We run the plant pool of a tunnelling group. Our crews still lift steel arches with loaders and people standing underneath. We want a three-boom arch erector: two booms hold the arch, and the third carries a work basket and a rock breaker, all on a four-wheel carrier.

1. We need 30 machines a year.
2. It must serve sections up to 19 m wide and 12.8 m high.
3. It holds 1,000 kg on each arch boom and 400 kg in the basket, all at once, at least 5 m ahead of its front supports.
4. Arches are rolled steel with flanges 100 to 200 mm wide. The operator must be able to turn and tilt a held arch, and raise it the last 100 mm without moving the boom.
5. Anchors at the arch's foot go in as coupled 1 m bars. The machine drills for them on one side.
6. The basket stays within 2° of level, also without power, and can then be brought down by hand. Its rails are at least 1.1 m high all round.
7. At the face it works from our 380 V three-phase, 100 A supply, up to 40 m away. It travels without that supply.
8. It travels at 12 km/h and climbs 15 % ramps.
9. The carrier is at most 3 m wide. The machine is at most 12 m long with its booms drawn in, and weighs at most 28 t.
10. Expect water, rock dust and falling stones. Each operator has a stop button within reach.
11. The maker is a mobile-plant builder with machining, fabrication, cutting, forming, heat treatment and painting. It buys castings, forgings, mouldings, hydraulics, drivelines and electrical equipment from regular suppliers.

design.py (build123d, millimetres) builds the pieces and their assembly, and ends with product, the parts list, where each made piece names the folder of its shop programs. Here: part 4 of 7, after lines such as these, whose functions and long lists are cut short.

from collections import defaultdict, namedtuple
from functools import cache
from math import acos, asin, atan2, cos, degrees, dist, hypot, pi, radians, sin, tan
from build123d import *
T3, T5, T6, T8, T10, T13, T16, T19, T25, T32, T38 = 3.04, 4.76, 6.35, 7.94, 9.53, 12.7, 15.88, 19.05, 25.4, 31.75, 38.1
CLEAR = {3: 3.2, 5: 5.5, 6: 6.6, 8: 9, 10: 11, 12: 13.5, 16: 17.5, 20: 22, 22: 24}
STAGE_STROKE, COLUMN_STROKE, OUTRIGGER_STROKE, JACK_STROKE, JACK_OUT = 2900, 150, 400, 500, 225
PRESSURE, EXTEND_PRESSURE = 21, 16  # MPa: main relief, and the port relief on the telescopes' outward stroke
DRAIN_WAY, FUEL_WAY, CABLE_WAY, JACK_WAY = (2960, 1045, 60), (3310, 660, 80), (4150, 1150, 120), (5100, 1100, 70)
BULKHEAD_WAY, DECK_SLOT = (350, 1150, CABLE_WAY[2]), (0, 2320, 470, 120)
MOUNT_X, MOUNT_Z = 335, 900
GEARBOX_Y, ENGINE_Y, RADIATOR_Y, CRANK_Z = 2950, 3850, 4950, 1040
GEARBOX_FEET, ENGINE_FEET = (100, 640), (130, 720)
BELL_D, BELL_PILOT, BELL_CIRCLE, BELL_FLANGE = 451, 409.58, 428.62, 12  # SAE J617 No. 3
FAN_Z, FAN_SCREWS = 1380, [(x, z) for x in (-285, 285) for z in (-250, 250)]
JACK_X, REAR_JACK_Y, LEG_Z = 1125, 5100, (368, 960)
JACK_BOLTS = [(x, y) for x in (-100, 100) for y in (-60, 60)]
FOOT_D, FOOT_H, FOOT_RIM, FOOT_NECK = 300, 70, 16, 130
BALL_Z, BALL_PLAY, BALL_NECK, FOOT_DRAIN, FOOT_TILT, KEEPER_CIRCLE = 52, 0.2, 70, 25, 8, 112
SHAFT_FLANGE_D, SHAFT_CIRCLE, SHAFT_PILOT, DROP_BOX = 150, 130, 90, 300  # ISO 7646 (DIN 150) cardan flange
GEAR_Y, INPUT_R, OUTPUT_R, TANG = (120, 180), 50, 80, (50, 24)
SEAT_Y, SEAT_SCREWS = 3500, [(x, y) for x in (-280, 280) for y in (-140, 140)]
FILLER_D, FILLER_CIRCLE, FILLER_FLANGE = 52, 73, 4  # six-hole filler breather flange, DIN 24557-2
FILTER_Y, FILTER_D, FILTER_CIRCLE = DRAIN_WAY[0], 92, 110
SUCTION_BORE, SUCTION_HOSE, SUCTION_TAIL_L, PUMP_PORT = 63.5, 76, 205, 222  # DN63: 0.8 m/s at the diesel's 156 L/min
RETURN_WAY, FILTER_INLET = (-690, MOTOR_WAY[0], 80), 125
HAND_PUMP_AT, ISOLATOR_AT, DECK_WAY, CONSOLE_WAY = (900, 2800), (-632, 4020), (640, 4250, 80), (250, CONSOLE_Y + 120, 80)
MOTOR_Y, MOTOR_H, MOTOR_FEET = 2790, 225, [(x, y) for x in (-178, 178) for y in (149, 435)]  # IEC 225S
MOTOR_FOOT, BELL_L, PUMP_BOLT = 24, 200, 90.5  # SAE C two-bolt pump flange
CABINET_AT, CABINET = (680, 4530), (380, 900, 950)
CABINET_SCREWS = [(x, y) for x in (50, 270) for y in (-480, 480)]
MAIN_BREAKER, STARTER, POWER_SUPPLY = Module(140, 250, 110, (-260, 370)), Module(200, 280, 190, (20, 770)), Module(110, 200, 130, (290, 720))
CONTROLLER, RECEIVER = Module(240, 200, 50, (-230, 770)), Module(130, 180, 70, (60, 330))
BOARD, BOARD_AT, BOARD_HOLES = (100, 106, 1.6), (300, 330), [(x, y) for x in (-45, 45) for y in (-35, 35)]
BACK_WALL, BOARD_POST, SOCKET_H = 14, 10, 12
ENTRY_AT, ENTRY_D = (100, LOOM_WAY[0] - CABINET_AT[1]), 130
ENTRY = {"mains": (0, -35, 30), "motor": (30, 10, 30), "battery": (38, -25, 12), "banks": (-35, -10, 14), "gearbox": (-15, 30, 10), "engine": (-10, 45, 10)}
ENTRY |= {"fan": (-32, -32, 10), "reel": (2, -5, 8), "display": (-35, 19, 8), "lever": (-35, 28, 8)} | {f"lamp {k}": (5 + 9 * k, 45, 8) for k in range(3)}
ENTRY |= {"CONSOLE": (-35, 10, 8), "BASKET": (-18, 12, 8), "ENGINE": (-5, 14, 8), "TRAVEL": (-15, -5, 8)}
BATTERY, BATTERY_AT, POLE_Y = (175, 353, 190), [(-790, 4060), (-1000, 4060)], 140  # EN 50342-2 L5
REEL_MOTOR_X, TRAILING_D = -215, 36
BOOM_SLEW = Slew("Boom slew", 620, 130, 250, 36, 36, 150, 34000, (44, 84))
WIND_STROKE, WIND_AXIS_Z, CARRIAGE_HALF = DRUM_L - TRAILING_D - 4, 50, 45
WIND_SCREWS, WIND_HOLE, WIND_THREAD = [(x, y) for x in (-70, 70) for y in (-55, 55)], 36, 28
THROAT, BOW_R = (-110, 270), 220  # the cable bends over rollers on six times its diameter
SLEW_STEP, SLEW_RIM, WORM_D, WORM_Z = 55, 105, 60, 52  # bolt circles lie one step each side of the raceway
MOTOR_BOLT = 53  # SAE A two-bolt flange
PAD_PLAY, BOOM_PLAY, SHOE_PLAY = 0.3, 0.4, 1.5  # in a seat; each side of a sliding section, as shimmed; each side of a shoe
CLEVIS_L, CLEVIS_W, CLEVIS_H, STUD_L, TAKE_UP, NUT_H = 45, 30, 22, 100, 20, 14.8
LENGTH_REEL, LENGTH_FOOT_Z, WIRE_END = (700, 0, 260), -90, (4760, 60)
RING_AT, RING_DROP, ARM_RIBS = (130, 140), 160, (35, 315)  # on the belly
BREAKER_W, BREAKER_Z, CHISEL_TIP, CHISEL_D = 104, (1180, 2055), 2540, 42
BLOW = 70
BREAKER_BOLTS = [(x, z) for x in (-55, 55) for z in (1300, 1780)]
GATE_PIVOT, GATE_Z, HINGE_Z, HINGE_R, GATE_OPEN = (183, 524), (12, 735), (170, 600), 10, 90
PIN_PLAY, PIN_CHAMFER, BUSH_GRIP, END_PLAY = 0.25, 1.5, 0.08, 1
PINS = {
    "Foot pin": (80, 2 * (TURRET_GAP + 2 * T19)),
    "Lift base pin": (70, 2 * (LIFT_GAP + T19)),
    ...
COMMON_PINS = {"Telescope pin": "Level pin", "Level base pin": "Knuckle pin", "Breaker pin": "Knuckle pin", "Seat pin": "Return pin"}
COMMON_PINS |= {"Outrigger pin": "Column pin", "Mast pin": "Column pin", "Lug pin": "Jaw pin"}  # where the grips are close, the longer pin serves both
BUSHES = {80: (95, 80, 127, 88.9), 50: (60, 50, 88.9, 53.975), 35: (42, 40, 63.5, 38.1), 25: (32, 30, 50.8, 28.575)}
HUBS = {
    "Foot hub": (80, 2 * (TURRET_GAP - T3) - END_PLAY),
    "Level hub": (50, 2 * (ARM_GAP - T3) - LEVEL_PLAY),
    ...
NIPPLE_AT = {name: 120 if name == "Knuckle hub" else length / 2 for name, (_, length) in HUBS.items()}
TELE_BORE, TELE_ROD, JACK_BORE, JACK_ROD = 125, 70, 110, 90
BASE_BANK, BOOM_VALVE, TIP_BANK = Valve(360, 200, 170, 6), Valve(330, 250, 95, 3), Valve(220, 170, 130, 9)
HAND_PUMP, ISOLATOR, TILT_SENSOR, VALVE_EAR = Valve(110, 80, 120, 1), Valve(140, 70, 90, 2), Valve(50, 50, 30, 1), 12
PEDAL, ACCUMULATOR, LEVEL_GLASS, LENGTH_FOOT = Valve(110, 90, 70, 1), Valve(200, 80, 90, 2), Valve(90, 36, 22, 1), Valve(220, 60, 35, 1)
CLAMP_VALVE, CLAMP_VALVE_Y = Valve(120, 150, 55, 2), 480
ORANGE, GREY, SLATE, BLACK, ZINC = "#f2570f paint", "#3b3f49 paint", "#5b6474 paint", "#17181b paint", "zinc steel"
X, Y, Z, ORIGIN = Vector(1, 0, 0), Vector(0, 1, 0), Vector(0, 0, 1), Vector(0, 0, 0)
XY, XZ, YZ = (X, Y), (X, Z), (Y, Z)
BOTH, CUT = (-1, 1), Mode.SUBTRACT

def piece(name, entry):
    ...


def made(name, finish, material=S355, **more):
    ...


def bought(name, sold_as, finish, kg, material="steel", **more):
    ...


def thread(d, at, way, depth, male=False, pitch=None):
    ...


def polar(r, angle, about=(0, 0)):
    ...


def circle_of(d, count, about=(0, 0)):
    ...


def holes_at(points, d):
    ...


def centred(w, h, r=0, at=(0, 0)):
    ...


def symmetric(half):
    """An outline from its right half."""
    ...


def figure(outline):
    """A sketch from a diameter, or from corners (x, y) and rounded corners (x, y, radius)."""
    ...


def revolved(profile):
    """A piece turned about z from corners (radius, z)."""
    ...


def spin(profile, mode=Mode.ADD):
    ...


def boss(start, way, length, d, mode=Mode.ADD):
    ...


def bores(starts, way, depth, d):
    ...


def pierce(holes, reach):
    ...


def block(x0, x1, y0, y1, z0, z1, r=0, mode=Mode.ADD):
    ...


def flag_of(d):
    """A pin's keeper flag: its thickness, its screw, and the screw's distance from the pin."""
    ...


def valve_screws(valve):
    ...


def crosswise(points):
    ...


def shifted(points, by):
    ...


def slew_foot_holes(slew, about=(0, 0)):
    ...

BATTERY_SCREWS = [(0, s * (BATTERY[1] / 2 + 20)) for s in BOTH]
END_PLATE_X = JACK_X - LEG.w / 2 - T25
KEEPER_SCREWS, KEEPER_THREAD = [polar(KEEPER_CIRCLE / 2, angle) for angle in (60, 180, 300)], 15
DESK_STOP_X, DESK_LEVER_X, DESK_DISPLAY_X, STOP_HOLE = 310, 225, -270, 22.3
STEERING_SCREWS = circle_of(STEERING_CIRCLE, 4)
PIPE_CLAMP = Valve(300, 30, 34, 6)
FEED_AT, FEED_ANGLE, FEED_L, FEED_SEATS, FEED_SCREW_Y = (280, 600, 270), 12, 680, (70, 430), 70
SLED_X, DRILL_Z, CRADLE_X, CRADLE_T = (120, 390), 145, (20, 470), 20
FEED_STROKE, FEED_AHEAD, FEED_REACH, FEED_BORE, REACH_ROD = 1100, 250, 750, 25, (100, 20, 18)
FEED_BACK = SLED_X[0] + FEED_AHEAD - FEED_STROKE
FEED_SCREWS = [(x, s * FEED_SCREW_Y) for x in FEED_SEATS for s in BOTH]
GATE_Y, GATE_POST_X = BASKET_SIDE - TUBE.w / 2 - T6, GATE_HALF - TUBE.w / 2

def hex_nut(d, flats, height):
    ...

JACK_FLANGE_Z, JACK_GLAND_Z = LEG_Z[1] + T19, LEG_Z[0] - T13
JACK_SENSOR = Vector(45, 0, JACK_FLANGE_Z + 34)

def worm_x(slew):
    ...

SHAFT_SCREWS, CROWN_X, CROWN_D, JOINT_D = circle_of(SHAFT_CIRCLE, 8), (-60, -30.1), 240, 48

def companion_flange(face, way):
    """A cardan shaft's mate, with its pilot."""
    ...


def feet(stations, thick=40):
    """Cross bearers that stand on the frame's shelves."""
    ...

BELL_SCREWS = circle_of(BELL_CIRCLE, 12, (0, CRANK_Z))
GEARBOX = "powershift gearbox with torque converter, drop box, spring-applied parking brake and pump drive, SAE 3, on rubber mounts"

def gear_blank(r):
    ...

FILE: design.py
@bought("Output shaft", GEARBOX, "steel", 18, threads=[thread(12, (*p, z), way, 16) for p in SHAFT_SCREWS for z, way in ((0, Z), (DROP_BOX, -Z))])
def make_output_shaft():
    with BuildPart() as shaft:
        boss(ORIGIN, Z, DROP_BOX, 59.8)
        gear_blank(OUTPUT_R)
        for face, way in ((ORIGIN, -Z), (Z * DROP_BOX, Z)):
            boss(face, -way, 29.8, 80)
            companion_flange(face, way)
    return shaft.part


ENGINE = "diesel engine, 4 cylinders, 110 kW at 2200 rpm, SAE 3, 24 V starter, energise-to-run fuel valve and 70 A alternator, on rubber mounts"
FLYWHEEL = [(0, 20), (176, 20), (176, 70), (40, 70), (40, 800), (0, 800)]


@bought("Engine", ENGINE, SLATE, 415, "cast iron", threads=[thread(10, (x, 0, z), Y, 24) for x, z in BELL_SCREWS])
def make_engine():
    with BuildPart() as part:
        boss(Z * CRANK_Z, Y, 100, BELL_D)
        boss(Z * CRANK_Z, Y, 8, BELL_PILOT, CUT)
        bores([(x, 0, z) for x, z in BELL_SCREWS], Y, 24, 10)
        block(-170, 170, 90, 830, 880, 1400, 25)
        block(-130, 130, 150, 800, 760, 890, 40)  # sump
        block(-120, 120, 110, 810, 1390, 1570, 40)  # head and rocker cover
        for y in range(200, 800, 170):
            boss((-230, y, 1440), X, 460, 60)
        for s in BOTH:
            boss((s * 230, 150, 1440), Y, 620, 90)  # manifolds
            boss((s * 230, 300, 1440), Z, 250, 70)
            boss((s * 230, 120, 1740), Y, 560, 230)  # air cleaner, silencer
            boss((s * 215, 330 + s * 150, 1200), Y, 230, 130)  # starter, alternator
        boss((0, 820, CRANK_Z), Y, 70, 190)
        boss((0, 820, 1340), Y, 150, 110)
        boss((0, 950, 1340), Y, 50, 540)  # fan
        feet(ENGINE_FEET)
        boss(Z * CRANK_Z, Y, FLYWHEEL[2][1] + 0.2, 2 * FLYWHEEL[2][0] + 20, CUT)
        boss(Z * CRANK_Z, Y, FLYWHEEL[4][1] + 1, 2 * FLYWHEEL[4][0] + 0.2, CUT)
    return part.part


@bought("Crankshaft", ENGINE, "steel", 65)
def make_crankshaft():  # with its flywheel, which drives the transmission by two flats
    with BuildPart() as shaft:
        spin(FLYWHEEL)
        extrude(figure(centred(TANG[0] + 0.2, TANG[1] + 0.2)), 62, dir=Z, mode=CUT)
    return shaft.part


@bought("Radiator", "radiator with coolers for hydraulic and converter oil", BLACK, 85, "aluminium", threads=[thread(8, (x, 70, FAN_Z + z), -Y, 18) for x, z in FAN_SCREWS])
def make_radiator():
    with BuildPart() as part:
        block(-300, 300, -70, 70, MOUNT_Z + 30, 1780, 15)
        for s in BOTH:
            block(-270, 270, *sorted((s * 55, s * 70)), MOUNT_Z + 130, 1680, mode=CUT)
        boss(Z * 1780, Z, 35, 60)
        feet([0])
        bores([(x, 70, FAN_Z + z) for x, z in FAN_SCREWS], -Y, 18, 8)
    return part.part


@bought("Cooler fan", "axial fan 500 mm on a wall plate, with guard, 380 V 750 W, 8000 m3/h, IP55", BLACK, 14)
def make_cooler_fan():  # it runs with the pump motor
    with BuildPart() as fan:
        block(-300, 300, -300, 300, 0, 6, 15)
        boss(ORIGIN, Z, 80, 510)
        boss(ORIGIN, Z, 80, 500, CUT)
        boss(Z * 15, Z, 95, 140)
        with Locations(Z * 77):
            with PolarLocations(160, 4, start_angle=45):
                Box(184, 16, 6)
        with Locations(Z * 40):
            with PolarLocations(145, 5):
                Box(190, 90, 4, rotation=(25, 0, 0))
        bores(FAN_SCREWS, Z, 6, CLEAR[8])
    return fan.part


@bought("Piston pump", "load-sensing axial piston pump 71 cm3, 210 bar, with 35 kW power limiter and check valve, SAE C", BLACK, 38, "cast iron")
def make_piston_pump():
    with BuildPart() as pump:
        spin([(0, -12), (63.5, -12), (63.5, 60), (72, 80), (72, 200), (0, 200)])
        with BuildSketch():
            SlotOverall(2 * PUMP_BOLT + 36, 70)
        extrude(amount=20)
        block(-70, 70, -85, 85, PUMP_PORT - 42, PUMP_PORT + 42, 15)
        block(-30, 30, 60, 125, 100, 230, 6)  # regulator
        bores([(s * PUMP_BOLT, 0, 0) for s in BOTH], Z, 20, CLEAR[16])
    return pump.part


@bought("Electric motor", "IEC motor 225S B35, 37 kW, 1480 rpm, 380 V, IP55, with bell housing and coupling", SLATE, 340, "cast iron", threads=[thread(16, (s * PUMP_BOLT, -BELL_L, MOTOR_H), Y, 30) for s in BOTH])
def make_electric_motor():
    with BuildPart() as motor:
        with BuildSketch(Plane((0, 60, MOTOR_H), x_dir=X, z_dir=Y)):
            Circle(135)
            with PolarLocations(140, 24):
                Rectangle(36, 8)
        extrude(amount=480)
        bell = [(0, -BELL_L), (120, -BELL_L), (170, -20), (220, -20), (220, 20), (135, 20), (135, 60), (0, 60)]
        revolve(Plane((0, 0, MOTOR_H)) * figure(bell), Axis(Z * MOTOR_H, Y))
        boss((0, 540, MOTOR_H), Y, 140, 360)  # fan cowl
        block(-215, 215, 100, 490, 0, MOTOR_FOOT, 15)
        block(-90, 90, 100, 490, 0, 130)
        block(-100, 100, 130, 330, MOTOR_H + 80, MOTOR_H + 270, 15)  # terminal box
        bores(MOTOR_FEET, Z, MOTOR_FOOT, CLEAR[16])
        bores([(s * PUMP_BOLT, -BELL_L, MOTOR_H) for s in BOTH], Y, 30, 16)
        boss((0, -BELL_L, MOTOR_H), Y, 14, 127.1, CUT)
    return motor.part


def ears(size):
    block(-size.l / 2 - 32, size.l / 2 + 32, -20, 20, 0, VALVE_EAR, 6)
    bores(valve_screws(size), Z, VALVE_EAR, CLEAR[8])


def valve_block(valve, rows=1):
    with BuildPart() as part:
        block(-valve.l / 2, valve.l / 2, -valve.w / 2, valve.w / 2, 0, valve.h * 0.65, 6)
        with Locations((0, 0, valve.h / 2)):
            with GridLocations(valve.l / valve.sections, valve.w / rows, valve.sections, rows):
                Box(valve.l / valve.sections - 12, valve.w / rows - 30, valve.h)
        ears(valve)
    return part.part


def pedal():
    with BuildPart() as part:
        add(valve_block(PEDAL))
        with Locations(Z * (PEDAL.h + 30)):
            Box(140, PEDAL.w, 12, rotation=(0, 40, 0))
    return part.part


@bought("Brake pedal", "dual-circuit hydraulic power brake valve with pedal", BLACK, 5, "cast iron")
def make_brake_pedal():
    return pedal()


@bought("Throttle pedal", "electronic floor throttle pedal, 24 V, CAN", BLACK, 1, "aluminium")
def make_throttle_pedal():
    return pedal()


@bought("Brake accumulator", "accumulator charging valve with two 0.75 L diaphragm accumulators", BLACK, 11)
def make_brake_accumulator():  # it keeps the brakes working when the pumps stop
    with BuildPart() as part:
        add(valve_block(ACCUMULATOR))
        with Locations(*[(s * ACCUMULATOR.l / 4, 0, ACCUMULATOR.h) for s in BOTH]):
            add(revolved([(0, 0), (18, 0), (18, 15), (47, 15, 25), (47, 160, 40), (0, 160)]))
    return part.part


LEVEL_WIND = f"cable level wind: lead screw actuator with 24 V worm gearmotor and encoder, CAN, {WIND_STROKE} stroke, 1.5 kN, with roller bows for {TRAILING_D} mm cable"
WIND_BARS = [(-30, 20), (0, 16), (30, 20)]  # two guide bars and the lead screw


@bought("Level wind", LEVEL_WIND, BLACK, 15)
def make_level_wind():  # it moves the fairlead one cable's width for each turn of the drum
    end = WIND_STROKE / 2 + CARRIAGE_HALF
    with BuildPart() as part:
        block(-end - 20, end + 20, -70, 70, 0, 12, 10)
        for s in BOTH:
            block(*sorted((s * end, s * (end + 20))), -50, 50, 0, WIND_AXIS_Z + 40)
        for y, d in WIND_BARS:
            boss((-end, y, WIND_AXIS_Z), X, 2 * end, d)
        boss((end + 20, 0, WIND_AXIS_Z), X, 130, 70)  # gearmotor
        bores(WIND_SCREWS, Z, 12, CLEAR[12])
    return part.part


THROAT_HALF = TRAILING_D / 2 + 2
BOW_CENTRE = (THROAT[0], THROAT[1] - TRAILING_D / 2 - BOW_R)


@bought("Fairlead", LEVEL_WIND, ZINC, 14)
def make_fairlead():
    (y, z), half, roller = THROAT, 75, 30
    with BuildPart() as part:
        block(-CARRIAGE_HALF, CARRIAGE_HALF, -48, 48, WIND_AXIS_Z - 25, WIND_AXIS_Z + 50)
        block(-half, half, -48, 48, WIND_AXIS_Z + 45, WIND_AXIS_Z + 55)
        rim = [polar(BOW_R + 30, angle, BOW_CENTRE) for angle in (40, 20, 0)]
        cheek = [(-48, WIND_AXIS_Z + 45), (y - 25, z - 70, 20), (y - 25, z + 60), (y + 120, z + 60), *[(*p, 20) for p in rim], polar(BOW_R - 40, 0, BOW_CENTRE), (60, WIND_AXIS_Z + 45)]
        block(-half, half, y - 25, y + 120, z + 54, z + 60)
        boss((-half, y, z + THROAT_HALF + roller / 2), X, 2 * half, roller - 2)
        for angle in range(6, 91, 12):
            boss(yz(polar(BOW_R - roller / 2, angle, BOW_CENTRE), -half), X, 2 * half, roller)
        for s in BOTH:
            extrude(Plane.YZ.offset(s * half) * figure(cheek), 5, dir=X * s)
            for angle in (0, 10, 20, 28):
                across, along = polar(BOW_R - 10, 180 - angle, (THROAT_HALF + BOW_R, y))
                boss((s * across, along, z + 54), -Z, 70 + angle / 2, 20)
        pierce([((0, bar, WIND_AXIS_Z), X, d + 0.2) for bar, d in WIND_BARS], CARRIAGE_HALF)
    return part.part


@bought("Level glass", "oil level gauge with thermometer and seals", "aluminium", 0.2, "aluminium")
def make_level_glass():
    return valve_block(LEVEL_GLASS)


@bought("Length sensor", "spring cable reel with length transducer, 10 m, 24 V, CAN, IP67", "#a7abb8 paint", 7, "aluminium")
def make_length_sensor():
    _, z, d = LENGTH_REEL
    with BuildPart() as part:
        add(valve_block(LENGTH_FOOT))
        with Locations((0, LENGTH_FOOT_Z - z, LENGTH_FOOT.h)):
            add(revolved([(0, 0), (d / 2, 0), (d / 2, 95, 20), (60, 95), (60, 125, 10), (0, 125)]))
    return part.part


@bought("Base valve bank", "electro-proportional valve bank, 6 sections, 24 V, CAN, load-sensing, with hand levers", BLACK, 42, "cast iron")
def make_base_valve_bank():
    return valve_block(BASE_BANK)


@bought("Carrier valve bank", "electro-proportional valve bank, 2 x 6 sections, 24 V, CAN, load-sensing, with relief valve, priority valve for steering and brakes, and hand levers", BLACK, 62, "cast iron")
def make_carrier_valve_bank():
    return valve_block(BASE_BANK, rows=2)


@bought("Hand pump", "hydraulic hand pump 25 cm3, 210 bar, with check valves and plug-in lever", BLACK, 4, "cast iron")
def make_hand_pump():  # it brings the basket down without power
    with BuildPart() as pump:
        add(valve_block(HAND_PUMP))
        boss(Z * HAND_PUMP.h, Z, 70, 34)
        boss(Z * (HAND_PUMP.h + 10), Z, 60, 27, CUT)
    return pump.part


@bought("Tilt sensor", "inclinometer, 24 V, CAN, IP67", BLACK, 0.2, "aluminium")
def make_tilt_sensor():
    return valve_block(TILT_SENSOR)


@bought("Clamp valve", "flow divider block with pilot check valves, for two clamp cylinders, 210 bar", ZINC, 5)
def make_clamp_valve():
    return valve_block(CLAMP_VALVE)


@bought("Battery isolator", "battery master switch 24 V 300 A, with a 60 A fuse for the cabinet's feed", "black plastic", 0.9, "PA6")
def make_battery_isolator():
    return valve_block(ISOLATOR)


@bought("Boom valve", f"telescope manifold, 3 sections, with {10 * EXTEND_PRESSURE} bar relief on the extend port and manual override, 24 V, CAN", "#a7abb8 paint", 18, "aluminium")
def make_boom_valve():
    return valve_block(BOOM_VALVE)


@bought("Tip valve bank", "electro-proportional valve bank, 9 sections, 24 V, CAN, with port relief valves, manual overrides and cover", SLATE, 16, "aluminium")
def make_tip_valve_bank():
    long, wide, high, _ = TIP_BANK
    with BuildPart() as bank:
        block(-long / 2 - 2, long / 2 + 2, -wide / 2 - 2, wide / 2 + 2, 0.6 * high, high, 6)  # cover
        fillet(bank.edges().group_by(Axis.Z)[-1], 4)
        block(-long / 2, long / 2, -wide / 2, wide / 2, 0, 0.6 * high, 6)
        ears(TIP_BANK)
    return bank.part


PIPE_D, PIPE_STEP, PIPE_LIFT = 16, 50, 18


@bought("Pipe clamp", "six-way pipe clamp DIN 3015, 16 mm", "aluminium", 0.7, "aluminium")
def make_pipe_clamp():
    with BuildPart() as clamp:
        block(-PIPE_CLAMP.l / 2, PIPE_CLAMP.l / 2, -PIPE_CLAMP.w / 2, PIPE_CLAMP.w / 2, 0, PIPE_CLAMP.h)
        block(-PIPE_CLAMP.l / 2 - 32, PIPE_CLAMP.l / 2 + 32, -PIPE_CLAMP.w / 2, PIPE_CLAMP.w / 2, 0, VALVE_EAR)
        bores(valve_screws(PIPE_CLAMP), Z, VALVE_EAR, CLEAR[8])
        pierce([(((k - 2.5) * PIPE_STEP, 0, PIPE_LIFT), Y, PIPE_D + 1) for k in range(PIPE_CLAMP.sections)], PIPE_CLAMP.w)
    return clamp.part


@bought("Hose clip", "screw-in hose clip 16 mm, M10 stud", ZINC, 0.08, threads=[thread(10, ORIGIN, -Z, 12, male=True)])
def make_hose_clip():
    with BuildPart() as clip:
        block(-14, 14, -24, 24, 0, 32, 5)
        boss(ORIGIN, -Z, 12, 10)
        pierce([(Z * 16, X, 22)], 20)
    return clip.part


LAMP, STUD = "LED work lamp 24 V 40 W, IP67, M8 stud", [(0, -10), (4, -10), (4, 0)]
STUD_THREAD = [thread(8, ORIGIN, -Z, 10, male=True)]


@bought("Lamp body", LAMP, BLACK, 0.9, "aluminium", threads=STUD_THREAD)
def make_lamp_body():
    with BuildPart() as lamp:
        block(-62, 62, -45, 45, 10, 70, 12)
        spin([*STUD, (20, 0), (20, 10), (0, 10)])
        block(-46, 46, -28, 28, 62, 70, 6, CUT)
    return lamp.part


@bought("Lamp lens", LAMP, "white plastic", 0.05, "PC")
def make_lamp_lens():
    with BuildPart() as lens:
        block(-46, 46, -28, 28, 62, 69, 6)
    return lens.part


@bought("Warning lamp", "LED warning lamp 24 V 3 W, red, IP67, M8 stud", "red plastic", 0.15, "PC", threads=STUD_THREAD)
def make_warning_lamp():
    return revolved([*STUD, (32, 0), (32, 45, 22), (0, 45)])


@bought("Rest plug", "blanking screw M6 with a 36 mm head", "blackened steel", 0.035, threads=[thread(6, ORIGIN, -Z, 8, male=True)])
def make_rest_plug():
    return revolved([(0, -8), (3, -8), (3, 0), (18, 0), (15, 5), (0, 5)])


@bought("Grease plug", "button head grease nipple M10 with dust cap", ZINC, 0.05, threads=[thread(10, ORIGIN, -Z, 10, male=True)])
def make_grease_plug():
    return revolved([(0, -10), (5, -10), (5, 0), (20, 0), (20, 3), (14, 7), (0, 7)])


@bought("Grease nipple", "grease nipple DIN 71412 A, M8", ZINC, 0.006, threads=[thread(8, ORIGIN, -Z, 8, male=True)])
def make_grease_nipple():
    with BuildPart() as nipple:
        spin([(0, -8), (4, -8), (4, 3), (2.5, 6), (3.25, 8), (2, 10), (0, 10)])
        with BuildSketch():
            RegularPolygon(4.5, 6, major_radius=False)
        extrude(amount=3)
    return nipple.part


@bought("Hose ring", "hose guide ring 80 mm, M8 stud", ZINC, 0.5, threads=STUD_THREAD)
def make_hose_ring():
    with BuildPart() as ring:
        spin([*STUD, (18, 0), (18, 4), (9, 10), (9, RING_DROP - 44), (0, RING_DROP - 44)])
        boss((-15, 0, RING_DROP), X, 30, 94)
        pierce([(Z * RING_DROP, X, 84)], 20)
    return ring.part


def grommet(hole, t):
    """Its sleeve is squeezed in the hole, and its lip lies on z = 0."""
    r = hole / 2
    return revolved([(r - 3, -t), (r + 0.5, -t), (r + 0.5, 0), (r + 8, 0), (r + 8, 3), (r - 3, 3)])


@bought("Rail grommet", "rubber grommet for a 120 mm hole", "black rubber", 0.07, "rubber EPDM")
def make_rail_grommet():
    return grommet(CABLE_WAY[2], T38)


@bought("Deck grommet", "rubber grommet for an 80 mm hole", "black rubber", 0.025, "rubber NBR")
def make_deck_grommet():
    return grommet(DECK_WAY[2], T13)


@bought("Slot edging", "rubber edge trim for 12 mm plate, vulcanised into a ring", "black rubber", 0.1, "rubber NBR")
def make_slot_edging():
    length, width = DECK_SLOT[2:]
    with BuildPart() as edging:
        for outside, high in ((1, -T13), (16, 3)):
            with BuildSketch():
                SlotOverall(length + outside, width + outside)
                SlotOverall(length - 6, width - 6, mode=CUT)
            extrude(amount=high)
    return edging.part


@bought("Cable entry", "split multi-cable grommet 130 mm with strain relief, IP65", "black rubber", 0.25, "rubber EPDM")
def make_cable_entry():
    r = ENTRY_D / 2
    with BuildPart() as entry:
        spin([(0, -12), (r + 1, -12), (r + 1, 0), (r + 8, 0), (r + 8, 5), (0, 5)])
        pierce([((x, y, 0), Z, d) for x, y, d in ENTRY.values()], 13)
    return entry.part


@bought("Return filter", "in-tank return filter 160 L/min, 10 micron, side inlet, with bypass and flange gasket", BLACK, 2.5, "aluminium")
def make_return_filter():
    bowl, rim = FILTER_D / 2 - 1.5, FILTER_CIRCLE / 2 + 7
    with BuildPart() as part:
        spin([(0, -300), (bowl, -300, 10), (bowl, 0), (rim, 0), (rim, FILLER_FLANGE), (bowl, FILLER_FLANGE), (bowl, FILTER_INLET + 35, 6), (0, FILTER_INLET + 35)])
        pierce([((x, y, 0), Z, CLEAR[5]) for x, y in circle_of(FILTER_CIRCLE, 4)], FILLER_FLANGE + 1)
    return part.part


@bought("Filler cap", "flanged filler breather with gasket, strainer and bayonet cap", BLACK, 0.4)
def make_filler_cap():
    neck, rim = FILLER_D / 2 - 1.5, FILLER_CIRCLE / 2 + 6
    with BuildPart() as part:
        spin([(0, -80), (neck, -80), (neck, 0), (rim, 0), (rim, FILLER_FLANGE), (neck, FILLER_FLANGE), (neck, 20), (31, 20), (31, 55), (25, 61), (0, 61)])
        pierce([((x, y, 0), Z, CLEAR[5]) for x, y in circle_of(FILLER_CIRCLE, 6)], FILLER_FLANGE + 1)
    return part.part


@bought("Seat", "suspension seat with belt, on a pedestal", "black plastic", 38, "foam")
def make_seat():
    with BuildPart() as seat:
        block(-305, 305, -165, 165, 0, 8, 15)
        block(-170, 170, -160, 160, 0, 400, 30)
        side = [(-250, 390, 30), (230, 390, 30), (320, 1020, 40), (220, 1030, 40), (140, 500, 40), (-250, 520, 50)]
        extrude(Plane.YZ * figure(side), 240, both=True)
        bores(SEAT_SCREWS, Z, 8, CLEAR[10])
    return seat.part


def panel_thread(d):
    return [thread(d, ORIGIN, -Z, 16, male=True, pitch=1.5)]


@bought("Steering wheel", "steering column with wheel, for a hydrostatic steering unit", "black plastic", 3.5)
def make_steering_wheel():
    with BuildPart() as wheel:
        spin([(0, -20), (10, -20), (10, 0), (55, 0), (55, 10), (22, 10), (22, 170), (28, 180), (28, 215), (0, 215)])
        with Locations((0, 0, 200)):
            Torus(170, 15)
            with PolarLocations(95, 4):
                Box(150, 24, 12)
        bores(STEERING_SCREWS, Z, 10, CLEAR[10])
    return wheel.part


@bought("Steering unit", "hydrostatic steering unit 160 cm3, load-sensing, hand-pumping without supply", BLACK, 6, "cast iron", threads=[thread(10, p, Z, 20) for p in STEERING_SCREWS])
def make_steering_unit():
    with BuildPart() as part:
        block(-45, 45, -45, 45, 0, 140, 10)
        bores(STEERING_SCREWS, Z, 20, 10)
        boss(ORIGIN, Z, 20, 20.2, CUT)
    return part.part


@bought("Drive lever", "gear selector, forward, neutral and reverse, with parking brake switch, 24 V, 22 mm panel neck", "black plastic", 0.4, "PA6", threads=panel_thread(22))
def make_drive_lever():
    return revolved([(0, -30), (11, -30), (11, 0), (28, 0), (24, 35), (7, 45), (7, 95), (16, 105), (16, 135, 10), (0, 135)])


@bought("Stop button", "emergency stop button 22 mm, 40 mm head, twist release, 2 NC", "red plastic", 0.06, "PA6", threads=panel_thread(22))
def make_stop_button():
    return revolved([(0, -47), (9, -47), (9, -16), (11, -16), (11, 0), (14.75, 0), (14.75, 11), (9, 11), (9, 20), (20, 20), (20, 39, 9), (0, 39)])


@bought("Display", "7 inch CAN display with keypad, 24 V, 22 mm panel neck", "black plastic", 0.9, "PA6", threads=panel_thread(22))
def make_display():
    with BuildPart() as display:
        block(-70, 70, -85, 85, 0, 45, 12)
        block(-48, 48, -72, 72, 42, 45, mode=CUT)
        boss(ORIGIN, -Z, 25, 22)
    return display.part


@bought("Panel nut", "panel nut M22x1.5", "grey plastic", 0.004, "PA6", threads=[thread(22, ORIGIN, Z, 6)])
def make_panel_nut():
    return hex_nut(22, 27, 6)


ENCLOSURE = "steel enclosure 900 x 950 x 380, IP65, with gasketed door on two hinges, two quarter-turn latches with detents, mounting plate and earth studs"
MODULES = (MAIN_BREAKER, STARTER, POWER_SUPPLY, CONTROLLER, RECEIVER)
DOOR_STOP, DOOR_FACE, DOOR_T, DOOR_OPEN = (300, 500), CABINET[0] + 20, 3, 90
DOOR_PIVOT, DOOR_FITTINGS_Z, DOOR_KNUCKLE, DOOR_PIN_D = (DOOR_FACE - 10, CABINET[1] / 2 + 12), (150, 800), 20, 8
LATCH_Y, LATCH_REACH, LATCH_D, LATCH_TURN = 40 - CABINET[1] / 2, 40, 16, 90
BREAKER_SHAFT, HANDLE_NECK = 8, 30  # the handle stands 1.67 m above the ground, IEC 60204-1


def module_screws(module):
    return [(0, s * (module.h / 2 + 12)) for s in BOTH]


CABINET_THREADS = [thread(6, (BACK_WALL, *p), -X, 11) for m in MODULES for p in shifted(module_screws(m), m.at)]
CABINET_THREADS += [thread(3, (BACK_WALL + BOARD_POST, *p), -X, 10) for p in shifted(BOARD_HOLES, BOARD_AT)]


@bought("Cabinet", ENCLOSURE, ORANGE, 88, threads=CABINET_THREADS)
def make_cabinet():
    deep, wide, high = CABINET
    with BuildPart() as cabinet:
        block(0, deep, -wide / 2, wide / 2, 0, high)
        block(20, deep - 20, -wide / 2 - 55, wide / 2 + 55, 0, 12, 10)
        block(BACK_WALL, deep, 4 - wide / 2, wide / 2 - 4, 12, high - 4, mode=CUT)
        for p in shifted(BOARD_HOLES, BOARD_AT):
            boss((BACK_WALL, *p), X, BOARD_POST, 6)
        x, y = DOOR_PIVOT
        for z in DOOR_FITTINGS_Z:
            block(DOOR_FACE - LATCH_REACH, deep, -wide / 2, LATCH_Y - 15, z - 20, z + 20)  # keeper
            for s in BOTH:
                span = sorted((z + s * DOOR_KNUCKLE, z + 2 * s * DOOR_KNUCKLE))
                block(deep - 30, deep - 2, wide / 2, y, *span)
                block(deep - 30, x + 6, y - 8, y + 10, *span)
                block(deep - 30, x + 35, y + 10, y + 18, *span)  # the open door's stop
            pierce([((x, y, z), Z, DOOR_PIN_D - 0.02)], 2 * DOOR_KNUCKLE)
        bores(CABINET_SCREWS, Z, 12, CLEAR[12])
        boss(ENTRY_AT, Z, 12, ENTRY_D, CUT)
        for hole in CABINET_THREADS:
            boss(hole["from"], -X, dist(hole["from"], hole["to"]), hole["d"], CUT)
    return cabinet.part


@bought("Cabinet door", ENCLOSURE, ORANGE, 20)
def make_cabinet_door():
    deep, wide, high = CABINET
    with BuildPart() as door:
        block(deep, DOOR_FACE, -wide / 2, wide / 2, 4, high)
        block(deep, DOOR_FACE - DOOR_T, 4 - wide / 2, wide / 2 - 4, 8, high - 4, mode=CUT)
        x, y = DOOR_PIVOT
        for z in DOOR_FITTINGS_Z:
            block(x - 8, x + 8, wide / 2 - 4, y, z - DOOR_KNUCKLE, z + DOOR_KNUCKLE - PAD_PLAY)
            boss((x, y, z - DOOR_KNUCKLE), Z, 2 * DOOR_KNUCKLE - PAD_PLAY, 18)
            pierce([((x, y, z), Z, DOOR_PIN_D + 0.2)], DOOR_KNUCKLE)
        holes = holes_at((DOOR_STOP, MAIN_BREAKER.at), STOP_HOLE) + [(LATCH_Y, z, LATCH_D) for z in DOOR_FITTINGS_Z]
        pierce([((DOOR_FACE, y, z), X, d) for y, z, d in holes], 5)
    return door.part


@bought("Door pin", ENCLOSURE, ZINC, 0.035)
def make_door_pin():
    r, end = DOOR_PIN_D / 2, 2 * DOOR_KNUCKLE
    return revolved([(0, -end), (r - 1, -end), (r, 1 - end), (r, end), (r + 3, end), (r + 3, end + 3), (0, end + 3)])


@bought("Door latch", ENCLOSURE, ZINC, 0.09)
def make_door_latch():  # a square key turns its tongue behind the keeper
    r, back = LATCH_D / 2 - 0.1, -DOOR_T - 0.1
    with BuildPart() as latch:
        spin([(0, -LATCH_REACH), (r, -LATCH_REACH), (r, back - 5), (13, back - 5), (13, back), (r, back), (r, 0), (14, 0), (13, 5), (0, 5)])
        block(-4, 4, -4, 4, 5, 13)
        block(-9, 30, -9, 9, -LATCH_REACH - 4, -LATCH_REACH)
        ramps = latch.edges().filter_by(Axis.X).filter_by_position(Axis.Z, -LATCH_REACH - 1, 1 - LATCH_REACH)
        chamfer(ramps, 1)
    return latch.part


def module_case(module):
    with BuildPart() as case:
        block(-module.w / 2, module.w / 2, -module.h / 2, module.h / 2, 0, 0.7 * module.d, 5)
        block(-module.w / 2, module.w / 2, -module.h / 4, module.h / 4, 0, module.d, 5)
        block(-20, 20, -module.h / 2 - 22, module.h / 2 + 22, 0, 8, 5)
        bores(module_screws(module), Z, 8, CLEAR[6])
    return case.part


@bought("Main breaker", "isolator, overcurrent and earth-leakage breaker with phase relay and rotary operating shaft, 380 V 100 A", "grey plastic", 3.5, "PA6")
def make_main_breaker():
    half = BREAKER_SHAFT / 2
    with BuildPart() as breaker:
        add(module_case(MAIN_BREAKER))
        boss(Z * MAIN_BREAKER.d, Z, 30, 50)
        block(-half, half, -half, half, 0, DOOR_FACE - BACK_WALL - HANDLE_NECK / 2)
    return breaker.part


@bought("Breaker handle", "door-coupling rotary handle, on, off and reset, padlockable when off, with door interlock, IP65, 22 mm panel neck", "red plastic", 0.2, "PA6", threads=panel_thread(22))
def make_breaker_handle():
    half = BREAKER_SHAFT / 2 + 0.7
    with BuildPart() as handle:
        spin([(0, -HANDLE_NECK), (11, -HANDLE_NECK), (11, 0), (36, 0), (33, 18), (0, 18)])
        block(-28, 70, -10, 10, 18, 45, 8)
        pierce([((x, 0, 32), Y, 8) for x in (20, 35, 50)], 10)  # for three padlocks
        block(-half, half, -half, half, -HANDLE_NECK, -8, mode=CUT)
    return handle.part


@bought("Soft starter", "soft starter 37 kW 380 V 72 A with contactor, overload relay and fan feeder, 24 V coil", "grey plastic", 7, "PA6")
def make_soft_starter():
    return module_case(STARTER)


@bought("Power supply", "power supply and battery charger 380 V to 24 V 40 A, fused", "aluminium", 2.6, "aluminium")
def make_power_supply():
    return module_case(POWER_SUPPLY)


@bought("Controller", "sealed mobile controller 24 V, 4 CAN, with tilt sensor, fused outputs and 30 A valve supply relay", BLACK, 1.6, "aluminium")
def make_controller():
    return module_case(CONTROLLER)


@bought("Radio receiver", "radio remote receiver 24 V, CAN, with stop contact", "yellow plastic", 1, "PA6")
def make_radio_receiver():
    return module_case(RECEIVER)


@made("Stop loop board", "green", "FR4")
def make_stop_loop_board():  # its relays drop the starter, the diesel, the gears and the valve supply when the stop loop opens
    with BuildPart() as board:
        with BuildSketch():
            Rectangle(*BOARD[:2])
            with Locations(*BOARD_HOLES):
                Circle(CLEAR[3] / 2, mode=CUT)
        extrude(amount=BOARD[2])
    return board.part


@bought("Slip ring", "enclosed slip ring, 4 ways, 500 V 100 A, with turn encoder and end-of-cable cam switch", "aluminium", 7, "aluminium")
def make_slip_ring():
    with BuildPart() as ring:
        spin([(0, -40), (38, -40), (38, 0), (148, 0), (148, 8), (108, 8), (108, 110, 15), (0, 110)])
        bores([(0, s * 130) for s in BOTH], Z, 8, CLEAR[10])
    return ring.part


@bought("Battery", "lead-acid battery 12 V 100 Ah in a hold-down case", "black plastic", 28, "PP")
def make_battery():
    wide, long, high = BATTERY
    with BuildPart() as battery:
        block(-wide / 2, wide / 2, -long / 2, long / 2, 0, high - 20, 8)
        block(-30, 30, -long / 2 - 35, long / 2 + 35, 0, 8, 8)
        for s in BOTH:
            boss((0, s * POLE_Y, high - 20), Z, 20, 18)
        bores(BATTERY_SCREWS, Z, 8, CLEAR[10])
    return battery.part


BASKET_STATION = "basket control station with hand levers and emergency stop button, CAN"


@bought("Basket station", BASKET_STATION, ORANGE, 16, threads=[thread(10, Y * s * 130, Z, 12) for s in BOTH])
def make_basket_station():
    with BuildPart() as station:
        block(-45, 45, -155, 155, 0, 12, 10)
        block(-35, 35, -100, 100, 0, 600, 10)
        block(-65, 60, -205, 205, 580, 930, 8)
        block(-65, 150, -215, 215, 920, 970, 8)  # rain roof
        bores([(0, s * 130) for s in BOTH], Z, 12, 10)
    return station.part

@bought("Basket panel", BASKET_STATION, "#b9bec8 paint", 3)
def make_basket_panel():
    with BuildPart() as panel:
        block(60, 70, -185, 185, 630, 900)
        for y in (-130, -65, 0, 65, 130):
            boss((70, y, 700), X, 55, 16)
        for s in BOTH:
            boss((70, s * 80, 810), X, 30, 40)
    return panel.part


GATE_HINGE, HINGE_SET = "weld-on self-closing spring hinge 100 mm, with 90 degree stop", GATE_PIVOT[1] - GATE_Y


@bought("Hinge plate", GATE_HINGE, ORANGE, 0.3)
def make_hinge_plate():
    with BuildPart() as part:
        boss(-Z * 50, Z, 100, 2 * HINGE_R)
        block(0, HINGE_SET, -6, 6, -50, 50)
        block(-HINGE_R, HINGE_SET, -HINGE_R, HINGE_R, -25, 25, mode=CUT)
        boss(-Z * 50, Z, 100, HINGE_R)
        block(HINGE_SET, GATE_POST_X - GATE_PIVOT[0], -13, 22, -50, 50)
    return part.part


@bought("Hinge wing", GATE_HINGE, ORANGE, 0.2)
def make_hinge_wing():
    with BuildPart() as part:
        boss(-Z * 24.8, Z, 49.6, 2 * HINGE_R)
        block(-55, 0, -HINGE_SET, -6, -24.8, 24.8)
        pierce([(ORIGIN, Z, HINGE_R + 0.2)], 25)
    return part.part


BREAKER = "hydraulic breaker, 42 mm chisel, 100 bar, 35 L/min, 900 blows/min"
RETAINER_X, RETAINER_Z = 16, (1985, 2020)  # a key on the chisel's flat keeps it in and from turning
SHANK_Z, PISTON_Z = BREAKER_Z[1] - 250, (1380, BREAKER_Z[1] - 250)


@bought("Breaker body", BREAKER, "#26242a paint", 92)
def make_breaker_body():
    low, high = BREAKER_Z
    with BuildPart() as body:
        block(-75, 75, -BREAKER_W / 2, BREAKER_W / 2, low, high, 8)
        block(70, 125, -42, 42, 1380, 1620, 8)  # main valve
        chambers = [(0, low + 40), (36, low + 40), (36, PISTON_Z[0] + 20), (24.1, PISTON_Z[0] + 20), (24.1, 1560), (30.1, 1560), (30.1, 1650 + BLOW), (24.1, 1650 + BLOW)]
        spin([*chambers, (24.1, SHANK_Z + 32 + BLOW), (CHISEL_D / 2 + 0.2, SHANK_Z + 32 + BLOW), (CHISEL_D / 2 + 0.2, high), (0, high)], CUT)  # nitrogen, oil and tool bores
        block(RETAINER_X + 0.1, 30, -20, 20, *RETAINER_Z)
        pierce([((x, 0, z), Y, CLEAR[16]) for x, z in BREAKER_BOLTS], BREAKER_W)
    return body.part


@bought("Breaker piston", BREAKER, "steel", 7)
def make_breaker_piston():
    low, high = PISTON_Z
    return revolved([(0, low), (24, low), (24, 1560), (30, 1560), (30, 1650), (24, 1650), (24, high), (0, high)])


@bought("Chisel", BREAKER, "blackened steel", 8)
def make_chisel():
    r = CHISEL_D / 2
    with BuildPart() as part:
        spin([(0, SHANK_Z), (24, SHANK_Z), (24, SHANK_Z + 30), (r, SHANK_Z + 30), (r, CHISEL_TIP - 110), (3, CHISEL_TIP), (0, CHISEL_TIP)])
        block(RETAINER_X, 30, -20, 20, RETAINER_Z[0] - BLOW - 2, RETAINER_Z[1] + 2, mode=CUT)
    return part.part


FEED = f"light hydraulic anchor drill, 100 N m, 300 rpm, on an aluminium rail with {FEED_STROKE} chain feed, 10 kN, in a cradle with {FEED_BORE} x {FEED_REACH} extension cylinder and home switches"
REACH_BACK = CRADLE_X[1] - FEED_REACH - 70


@bought("Feed cradle", FEED, BLACK, 11, "aluminium", threads=[thread(12, (*p, -CRADLE_T), Z, 26) for p in FEED_SCREWS])
def make_feed_cradle():  # it thrusts the rail out past the gripper, onto the rock
    y, z, d = REACH_ROD
    with BuildPart() as cradle:
        gibs = [(82, -CRADLE_T), (82, 48), (45.2, 48), (45.2, 40.1), (55.2, 30.1), (55.2, 0)]
        extrude(Plane.YZ.offset(CRADLE_X[0]) * figure(symmetric(gibs)), CRADLE_X[1] - CRADLE_X[0], dir=X)
        block(*CRADLE_X, 80, y, z - 10, z + 10)
        boss((REACH_BACK - 15, y, z), X, CRADLE_X[1] - REACH_BACK + 15, FEED_BORE + 10)
        boss((REACH_BACK, y, z), X, FEED_REACH + 30, FEED_BORE, CUT)
        boss((REACH_BACK, y, z), X, CRADLE_X[1] - REACH_BACK, d + 0.2, CUT)
        bores([(*p, -CRADLE_T) for p in FEED_SCREWS], Z, 26, 12)
    return cradle.part


@bought("Feed rail", FEED, "aluminium", 27, "aluminium")
def make_feed_rail():
    y, z, d = REACH_ROD
    with BuildPart() as rail:
        extrude(Plane.YZ.offset(FEED_BACK) * figure(symmetric([(55, 0), (55, 30), (45, 40), (45, 60), (65, 75), (65, 95), (34, 95), (34, 12)])), FEED_L - FEED_BACK, dir=X)
        block(FEED_L - 40, FEED_L, -75, 75, 0, 190, 10)  # steel guide
        pierce([((FEED_L, 0, DRILL_Z), X, 33)], 50)
        block(FEED_BACK - 70, FEED_BACK, -55, 55, 0, 115)  # back stop, with the feed motor
        block(FEED_L - 35, FEED_L - 5, 0, y + 15, z - 15, z + 15)
        boss((REACH_BACK, y, z), X, FEED_L - 20 - REACH_BACK, d)
        boss((REACH_BACK, y, z), X, 30, FEED_BORE - 0.2)
    return rail.part


@bought("Anchor drill", FEED, "#2c4a70 paint", 16)
def make_anchor_drill():
    back, front = SLED_X
    with BuildPart() as drill:
        gibs = [(65.2, 95.2), (65.2, 74.9), (57, 68.7), (57, 60), (75, 60), (75, 115)]
        extrude(Plane.YZ.offset(back) * figure(symmetric(gibs)), front - back, dir=X)
        block(back + 20, front - 80, -50, 50, 110, 195, 15)
        boss((front - 80, 0, DRILL_Z), X, 75, 56)
        boss((front, 0, DRILL_Z), -X, 80, 22.2, CUT)
    return drill.part


@bought("Drill steel", FEED, "blackened steel", 1.3)
def make_drill_steel():
    shank, bit = SLED_X[1] - 80, FEED_L + 2
    return revolved([(0, shank), (11, shank), (11, bit), (14, bit), (16, bit + 22), (0, bit + 28)])


# ======== Placing ========

PLACES, BODIES, BARRELS = defaultdict(list), defaultdict(list), {}
JOINS, ORDER, JOINTS, LOOPS, COUPLES, STOPS, DRIVES, TOOLS, CABLES, CARRIES = ([] for _ in range(10))


class Frame:
    """A link's own coordinates. With hand = -1 they are mirrored in y, for the other side of the machine."""

    def __init__(self, body, place=Location(), hand=1):
        self.body, self.place, self.hand = body, place, hand

    def point(self, p):
        x, y, z = Vector(p)
        return (self.place * Pos(x, self.hand * y, z)).position

    def way(self, v):
        return (self.point(v) - self.place.position).normalized()

    def at(self, p=ORIGIN, about=Z, angle=0, body=None, hand=1):
        (x, y, z), (u, v, w) = Vector(p), about * angle
        return Frame(body or self.body, self.place * Pos(x, self.hand * y, z) * Rot(self.hand * u, v, self.hand * w), self.hand * hand)

    def plane(self, p, u, v):
        return Plane(self.point(p), x_dir=self.way(u), z_dir=self.way(u).cross(self.way(v))).location

    def axis(self, p, z, x=None):
        return Plane(self.point(p), x_dir=self.way(x if x is not None else Plane(ORIGIN, z_dir=z).x_dir), z_dir=self.way(z)).location


def copy_of(name, place, body):
    PLACES[name].append(place)
    BODIES[body].append(f"{name}-{len(PLACES[name])}")
    return BODIES[body][-1]


class Group:
    """Pieces that are put together in order, placed in one frame."""

    def __init__(self, name, frame):
        self.name, self.frame, self.steps = name, frame, []

    def on(self, frame):
        """The same group, for placing in another frame."""
        other = Group(self.name, frame)
        other.steps = self.steps
        return other

    def step(self, names, way, travel=600):
        if isinstance(way, list):
            self.steps.append({"put": names, "path": [self.frame.way(move) * move.length for move in way]})
        else:
            self.steps.append({"put": names, "from": self.frame.way(way), "travel": travel} if self.steps else {"put": names})

    def put(self, name, place, way, travel=600, **joins):
        copy = copy_of(name, place, self.frame.body)
        self.step([copy], way, travel)
        JOINS.extend([copy, other, kind] for kind, others in joins.items() for other in others)
        return copy

    def lay(self, name, p, plane, way, travel=600, **joins):
        """A piece whose own x and y lie along the two directions of plane."""
        return self.put(name, self.frame.plane(p, *plane), way, travel, **joins)

    def stand(self, name, p, z, x=None, way=None, travel=600, **joins):
        """A piece whose own z lies along z."""
        return self.put(name, self.frame.axis(p, z, x), z if way is None else way, travel, **joins)

    def unit(self, parts, way, travel=600):
        """The parts of one bought unit: (piece, place) or (piece, place, body)."""
        names = [copy_of(name, place, body[0] if body else self.frame.body) for name, place, *body in parts]
        self.step(names, way, travel)
        return names

    def screws(self, name, points, z, travel=70):
        return self.unit([(name, self.frame.axis(p, z)) for p in points], z, travel)

    def tight_screws(self, name, points, z, travel, aside):
        """Screws in a narrow place, each brought in from the side."""
        for p in points:
            self.stand(name, p, z, way=[z * travel, *aside(Vector(p))])

    def take(self, group, way, travel=1500):
        ORDER.append({"group": group.name, "steps": group.steps})
        self.step(["@" + group.name], way, travel)

    def pin(self, name, middle, axis, toward, *aside):
        """A pin with its welded flag, pushed in along axis and screwed to the lug."""
        d, grip = PINS[name]
        t, screw, reach = flag_of(d)
        seat, piece = Vector(middle) + axis * (grip / 2), COMMON_PINS.get(name, name)
        welded = Group(f"{piece.lower()} {len(PLACES[piece]) + 1}", self.frame)
        shank = welded.stand(piece, seat, axis, toward)
        welded.stand(f"Flag {d}", seat + axis * (t / 2), axis, toward, travel=40, weld=[shank])
        self.take(welded, axis, PINS[piece][1] + 20)
        bolt = "Bolt M12x25" if screw == 12 else "Bolt M8x20" if name == "Column pin" else "Cover screw"
        self.tight_screws(bolt, [seat + axis * t + toward * reach], axis, 30, lambda p: aside)

    def washers(self, hub_name, middle, axis, way, play=END_PLAY):
        """A thrust washer is slid in at each end of a hub that stands in its fork."""
        d, length = HUBS[hub_name]
        for s in BOTH:
            self.stand(f"Washer {d}", Vector(middle) + axis * (s * (length + play + T3) / 2), axis, way=way, travel=200)

    def adjuster(self, face, way, grip, *aside):
        """A chain's anchor stud, locked by a nut on each side of its plate."""
        name, along = "Chain adjuster", way.normalized()
        stud = Group(f"{name.lower()} {len(PLACES[name]) + 1}", self.frame)
        stud.stand(name, face + along * (NUT_H + TAKE_UP), along, Y)
        stud.stand("Nut M16", face, along, along.cross(Y), -along, STUD_L)
        self.take(stud, [way, *aside])
        self.stand("Nut M16", face - along * grip, -along, along.cross(Y), travel=60)

    def bushes(self, holder, name, middle, axis, length):
        for s in BOTH:
            self.stand(name, Vector(middle) + axis * (s * length / 2), axis * s, travel=120, press=[holder])

    def hub(self, name, middle, axis, toward, plates):
        d, length = HUBS[name]
        holder = self.stand(name, Vector(middle) - axis * (length / 2), axis, toward, weld=plates)
        self.line_hub(holder, name, middle, axis, toward)

    def line_hub(self, holder, name, middle, axis, toward):
        """A hub's two bushes and its grease nipple go in after welding."""
        d, length = HUBS[name]
        self.bushes(holder, "Sheave bush" if d == 35 else f"Bush {d}", middle, axis, length)
        self.stand("Grease nipple", Vector(middle) + axis * (NIPPLE_AT[name] - length / 2) + toward * (BUSHES[d][2] / 2), toward, travel=12)

    def mount(self, name, size, p, z, x):
        """A block that is screwed on by its two ears."""
        self.stand(name, p, z, x, travel=200)
        self.screws("Bolt M8x20", [Vector(p) + x * along + z * VALVE_EAR for along, _ in valve_screws(size)], z)

    def lamp(self, p, z, x):
        self.unit([(name, self.frame.axis(p, z, x)) for name in ("Lamp body", "Lamp lens")], z, 60)


def xz(p, y=0):
    return Vector(p[0], y, p[1])


def yz(p, x=0):
    return Vector(x, p[0], p[1])


def slant(a, b):
    """Along the line from a to b in the xz plane, and square to it (upward if it runs forward)."""
    along = (xz(b) - xz(a)).normalized()
    return along, along.cross(Y)


def from_pose(limits, pose):
    return [limit - pose for limit in limits]


def hinge(name, on, moves, axis, limits=None, p=ORIGIN, **more):
    JOINTS.append({"name": name, "type": "hinge", "on": on.body, "moves": moves.body, "at": moves.point(p), "axis": moves.way(axis) * moves.hand, **({"range": list(limits)} if limits else {}), **more})


def slide(name, on, moves, axis, limits, ends, p=ORIGIN, **more):
    JOINTS.append({"name": name, "type": "slide", "on": on.body, "moves": moves.body, "at": moves.point(p), "axis": moves.way(axis), "range": list(limits), **more})
    STOPS.extend({"joint": name, "at": limit, "between": ends} for limit in limits if ends)


def drive(joint, by, peak, speed, **more):
    DRIVES.append({"joint": joint, "by": by, "rated": round(0.9 * peak), "peak": round(peak), "speed": speed, "brake": True, **more})


def geared(follows, driver, ratio, between):
    COUPLES.append({"follows": follows, "drive": driver, "ratio": ratio, "between": between, "unit": True})


def push(bore, rod=0):
    return PRESSURE * pi / 4 * (bore**2 - rod**2)


def cylinder(group, joint, ram, base, a, moved, b, side, way, speed=None, pulls=False):
    """A cylinder from point a of one link to point b of another, with its valve toward side. Given a speed, it drives joint."""
    a, b = base.point(a), moved.point(b)
    along = (b - a).normalized()
    pin_axis = along.cross(base.way(side)).normalized()
    tube, piston = (Frame(f"{joint} {part}", Plane(p, x_dir=pin_axis.cross(along), z_dir=along).location) for part, p in (("barrel", a), ("rod", b)))
    parts = [(f"{ram.name} barrel", tube.place, tube.body), (f"{ram.name} rod", piston.place, piston.body)]
    names = group.unit(parts, way, 1200) if group else [copy_of(*part) for part in parts]
    hinge(tube.body, base, tube, Y)
    JOINTS.append({"name": piston.body, "type": "slide", "on": tube.body, "moves": piston.body, "at": b, "axis": along})
    LOOPS.append({"between": [piston.body, moved.body], "at": b, "axis": pin_axis})
    if speed:
        pivot = next(j["at"] for j in JOINTS if j["name"] == joint)
        drive(joint, names, push(ram.bore, ram.rod * pulls) * abs((pivot - a).cross(along).dot(pin_axis)) / 1000, speed)
    BARRELS[joint] = tube
    return tube


def inline_cylinder(group, joint, ram, base, a, moved, b, limits, way, speed, **more):
    """A slide with its cylinder inside; a and b place the two eyes."""
    names = group.unit([(f"{ram.name} barrel", a, base.body), (f"{ram.name} rod", b, moved.body)], way, 1000)
    slide(joint, base, Frame(moved.body, b), Z, limits, names, -Z * (ram.closed / 2), **more)
    drive(joint, names, push(ram.bore), speed)
    BARRELS[joint] = Frame(base.body, a)


def slewing_drive(group, joint, slew, seat, turned, limits, end, speed, tucked=False):
    """A slewing drive on seat, its worm toward -x, with the motor at one end of that and the encoder at the other.
    Where the worm is tucked under a deck, the motor has its valve to the open side, and goes on in place."""
    g, worm = Group(f"{joint} drive", seat), seat.at((worm_x(slew), 0, WORM_Z), body=f"{joint} worm")
    parts = [(f"{slew.name} housing", seat.axis(ORIGIN, Z, X)), (f"{slew.name} ring", turned.axis(-Z * slew.height, Z, X), turned.body), (f"{slew.name} worm", worm.axis(ORIGIN, Y), worm.body)]
    _, ring, screw = g.unit(parts, Z)
    flange = worm.axis(Y * end * slew.half, Y * end, X if tucked else -X)
    g.stand("Swing encoder", (worm_x(slew), -end * slew.half, WORM_Z), -Y * end, X, travel=60)
    g.screws("Bolt M12x35", [(worm_x(slew) + s * MOTOR_BOLT, -end * (slew.half + 14), WORM_Z) for s in BOTH], -Y * end, 37)
    group.on(seat).take(g, X if tucked else Z, 900)
    group.on(seat).screws("Race screw" if slew is BOOM_SLEW else "Bolt M16x100", [(x, y, slew.height - 25) for x, y in slew_foot_holes(slew)], Z, 160)
    fitter, aside = (group.on(seat), [X * 100, Z * 600]) if tucked else (g, [])
    motor = fitter.unit([("Slew motor", flange), ("Slew motor shaft", flange, worm.body)], [Y * end * 60, *aside])
    bolts = [(worm_x(slew) + s * MOTOR_BOLT, end * (slew.half + 14), WORM_Z) for s in BOTH]
    fitter.tight_screws("Bolt M12x35", bolts, Y * end, 37, lambda p: [Z * 58, Y * end * 60, X * 160, Z * 600] if tucked else [])
    JOINS.append([motor[1], screw, "press"])  # a splined shaft in its socket
    hinge(joint, seat, turned, Z, limits)
    hinge(worm.body, seat, worm, Y)
    geared(worm.body, joint, slew.ratio, [screw, ring])
    drive(joint, motor, slew.torque, speed)
    return Frame(seat.body, flange)


# ======== Carrier ========

GROUND = Frame("frame")
SIDES = {"left": GROUND.at(about=Z, angle=180, hand=-1), "right": GROUND}  # x outward, y back
DRIVE_LINE = GROUND.at(body="drive line")
BODIES["frame"] = []


def jack_leg(g, beam, z):
    """The leg of a jack, on the plate that closes its beam at height z."""
    end = g.lay("Beam end", (END_PLATE_X + T25 / 2, 0, z), YZ, X, weld=beam)
    leg = g.stand("Jack leg", X * JACK_X, Z, X, X, weld=[end])
    g.lay("Jack flange", (JACK_X, 0, LEG_Z[1] + T19 / 2), XY, Z, weld=[leg])
    g.lay("Jack guide", (JACK_X, 0, LEG_Z[0] - T13 / 2), XY, -Z, 300, weld=[leg])
    return leg


def jack(g, name):
    ram = g.frame.at(X * JACK_X, body=name)
    place, foot = ram.axis(ORIGIN, Z, X), g.on(ram.at(body=f"{name} foot"))
    parts = g.unit([("Jack barrel", place), ("Jack rod", place, name)], Z, 1000)
    g.screws("Bolt M16x40", [(JACK_X + x, y, JACK_FLANGE_Z + 22) for x, y in JACK_BOLTS], Z)
    g.stand("Pressure sensor", JACK_SENSOR + X * JACK_X, X, Y, travel=60)
    foot.stand("Jack foot", ORIGIN, Z, Y, -Z, 100)
    foot.stand("Foot keeper", Z * (FOOT_H + T6 / 2), Z, Y, [Z * 12, -Y * 200])
    foot.tight_screws("Bolt M6x16", [(x, y, FOOT_H + T6) for x, y in crosswise(KEEPER_SCREWS)], Z, 30, lambda p: [Vector(p.X, p.Y) * 4])
    slide(name, g.frame, ram, -Z, from_pose((0, JACK_STROKE), JACK_OUT), parts, Z * JACK_GLAND_Z)
    drive(name, parts, push(JACK_BORE), 40)
    hinge(foot.frame.body, ram, foot.frame, Z, (-FOOT_TILT, FOOT_TILT), Z * BALL_Z, type="ball", slack=True, after={name: -JACK_OUT / 2})
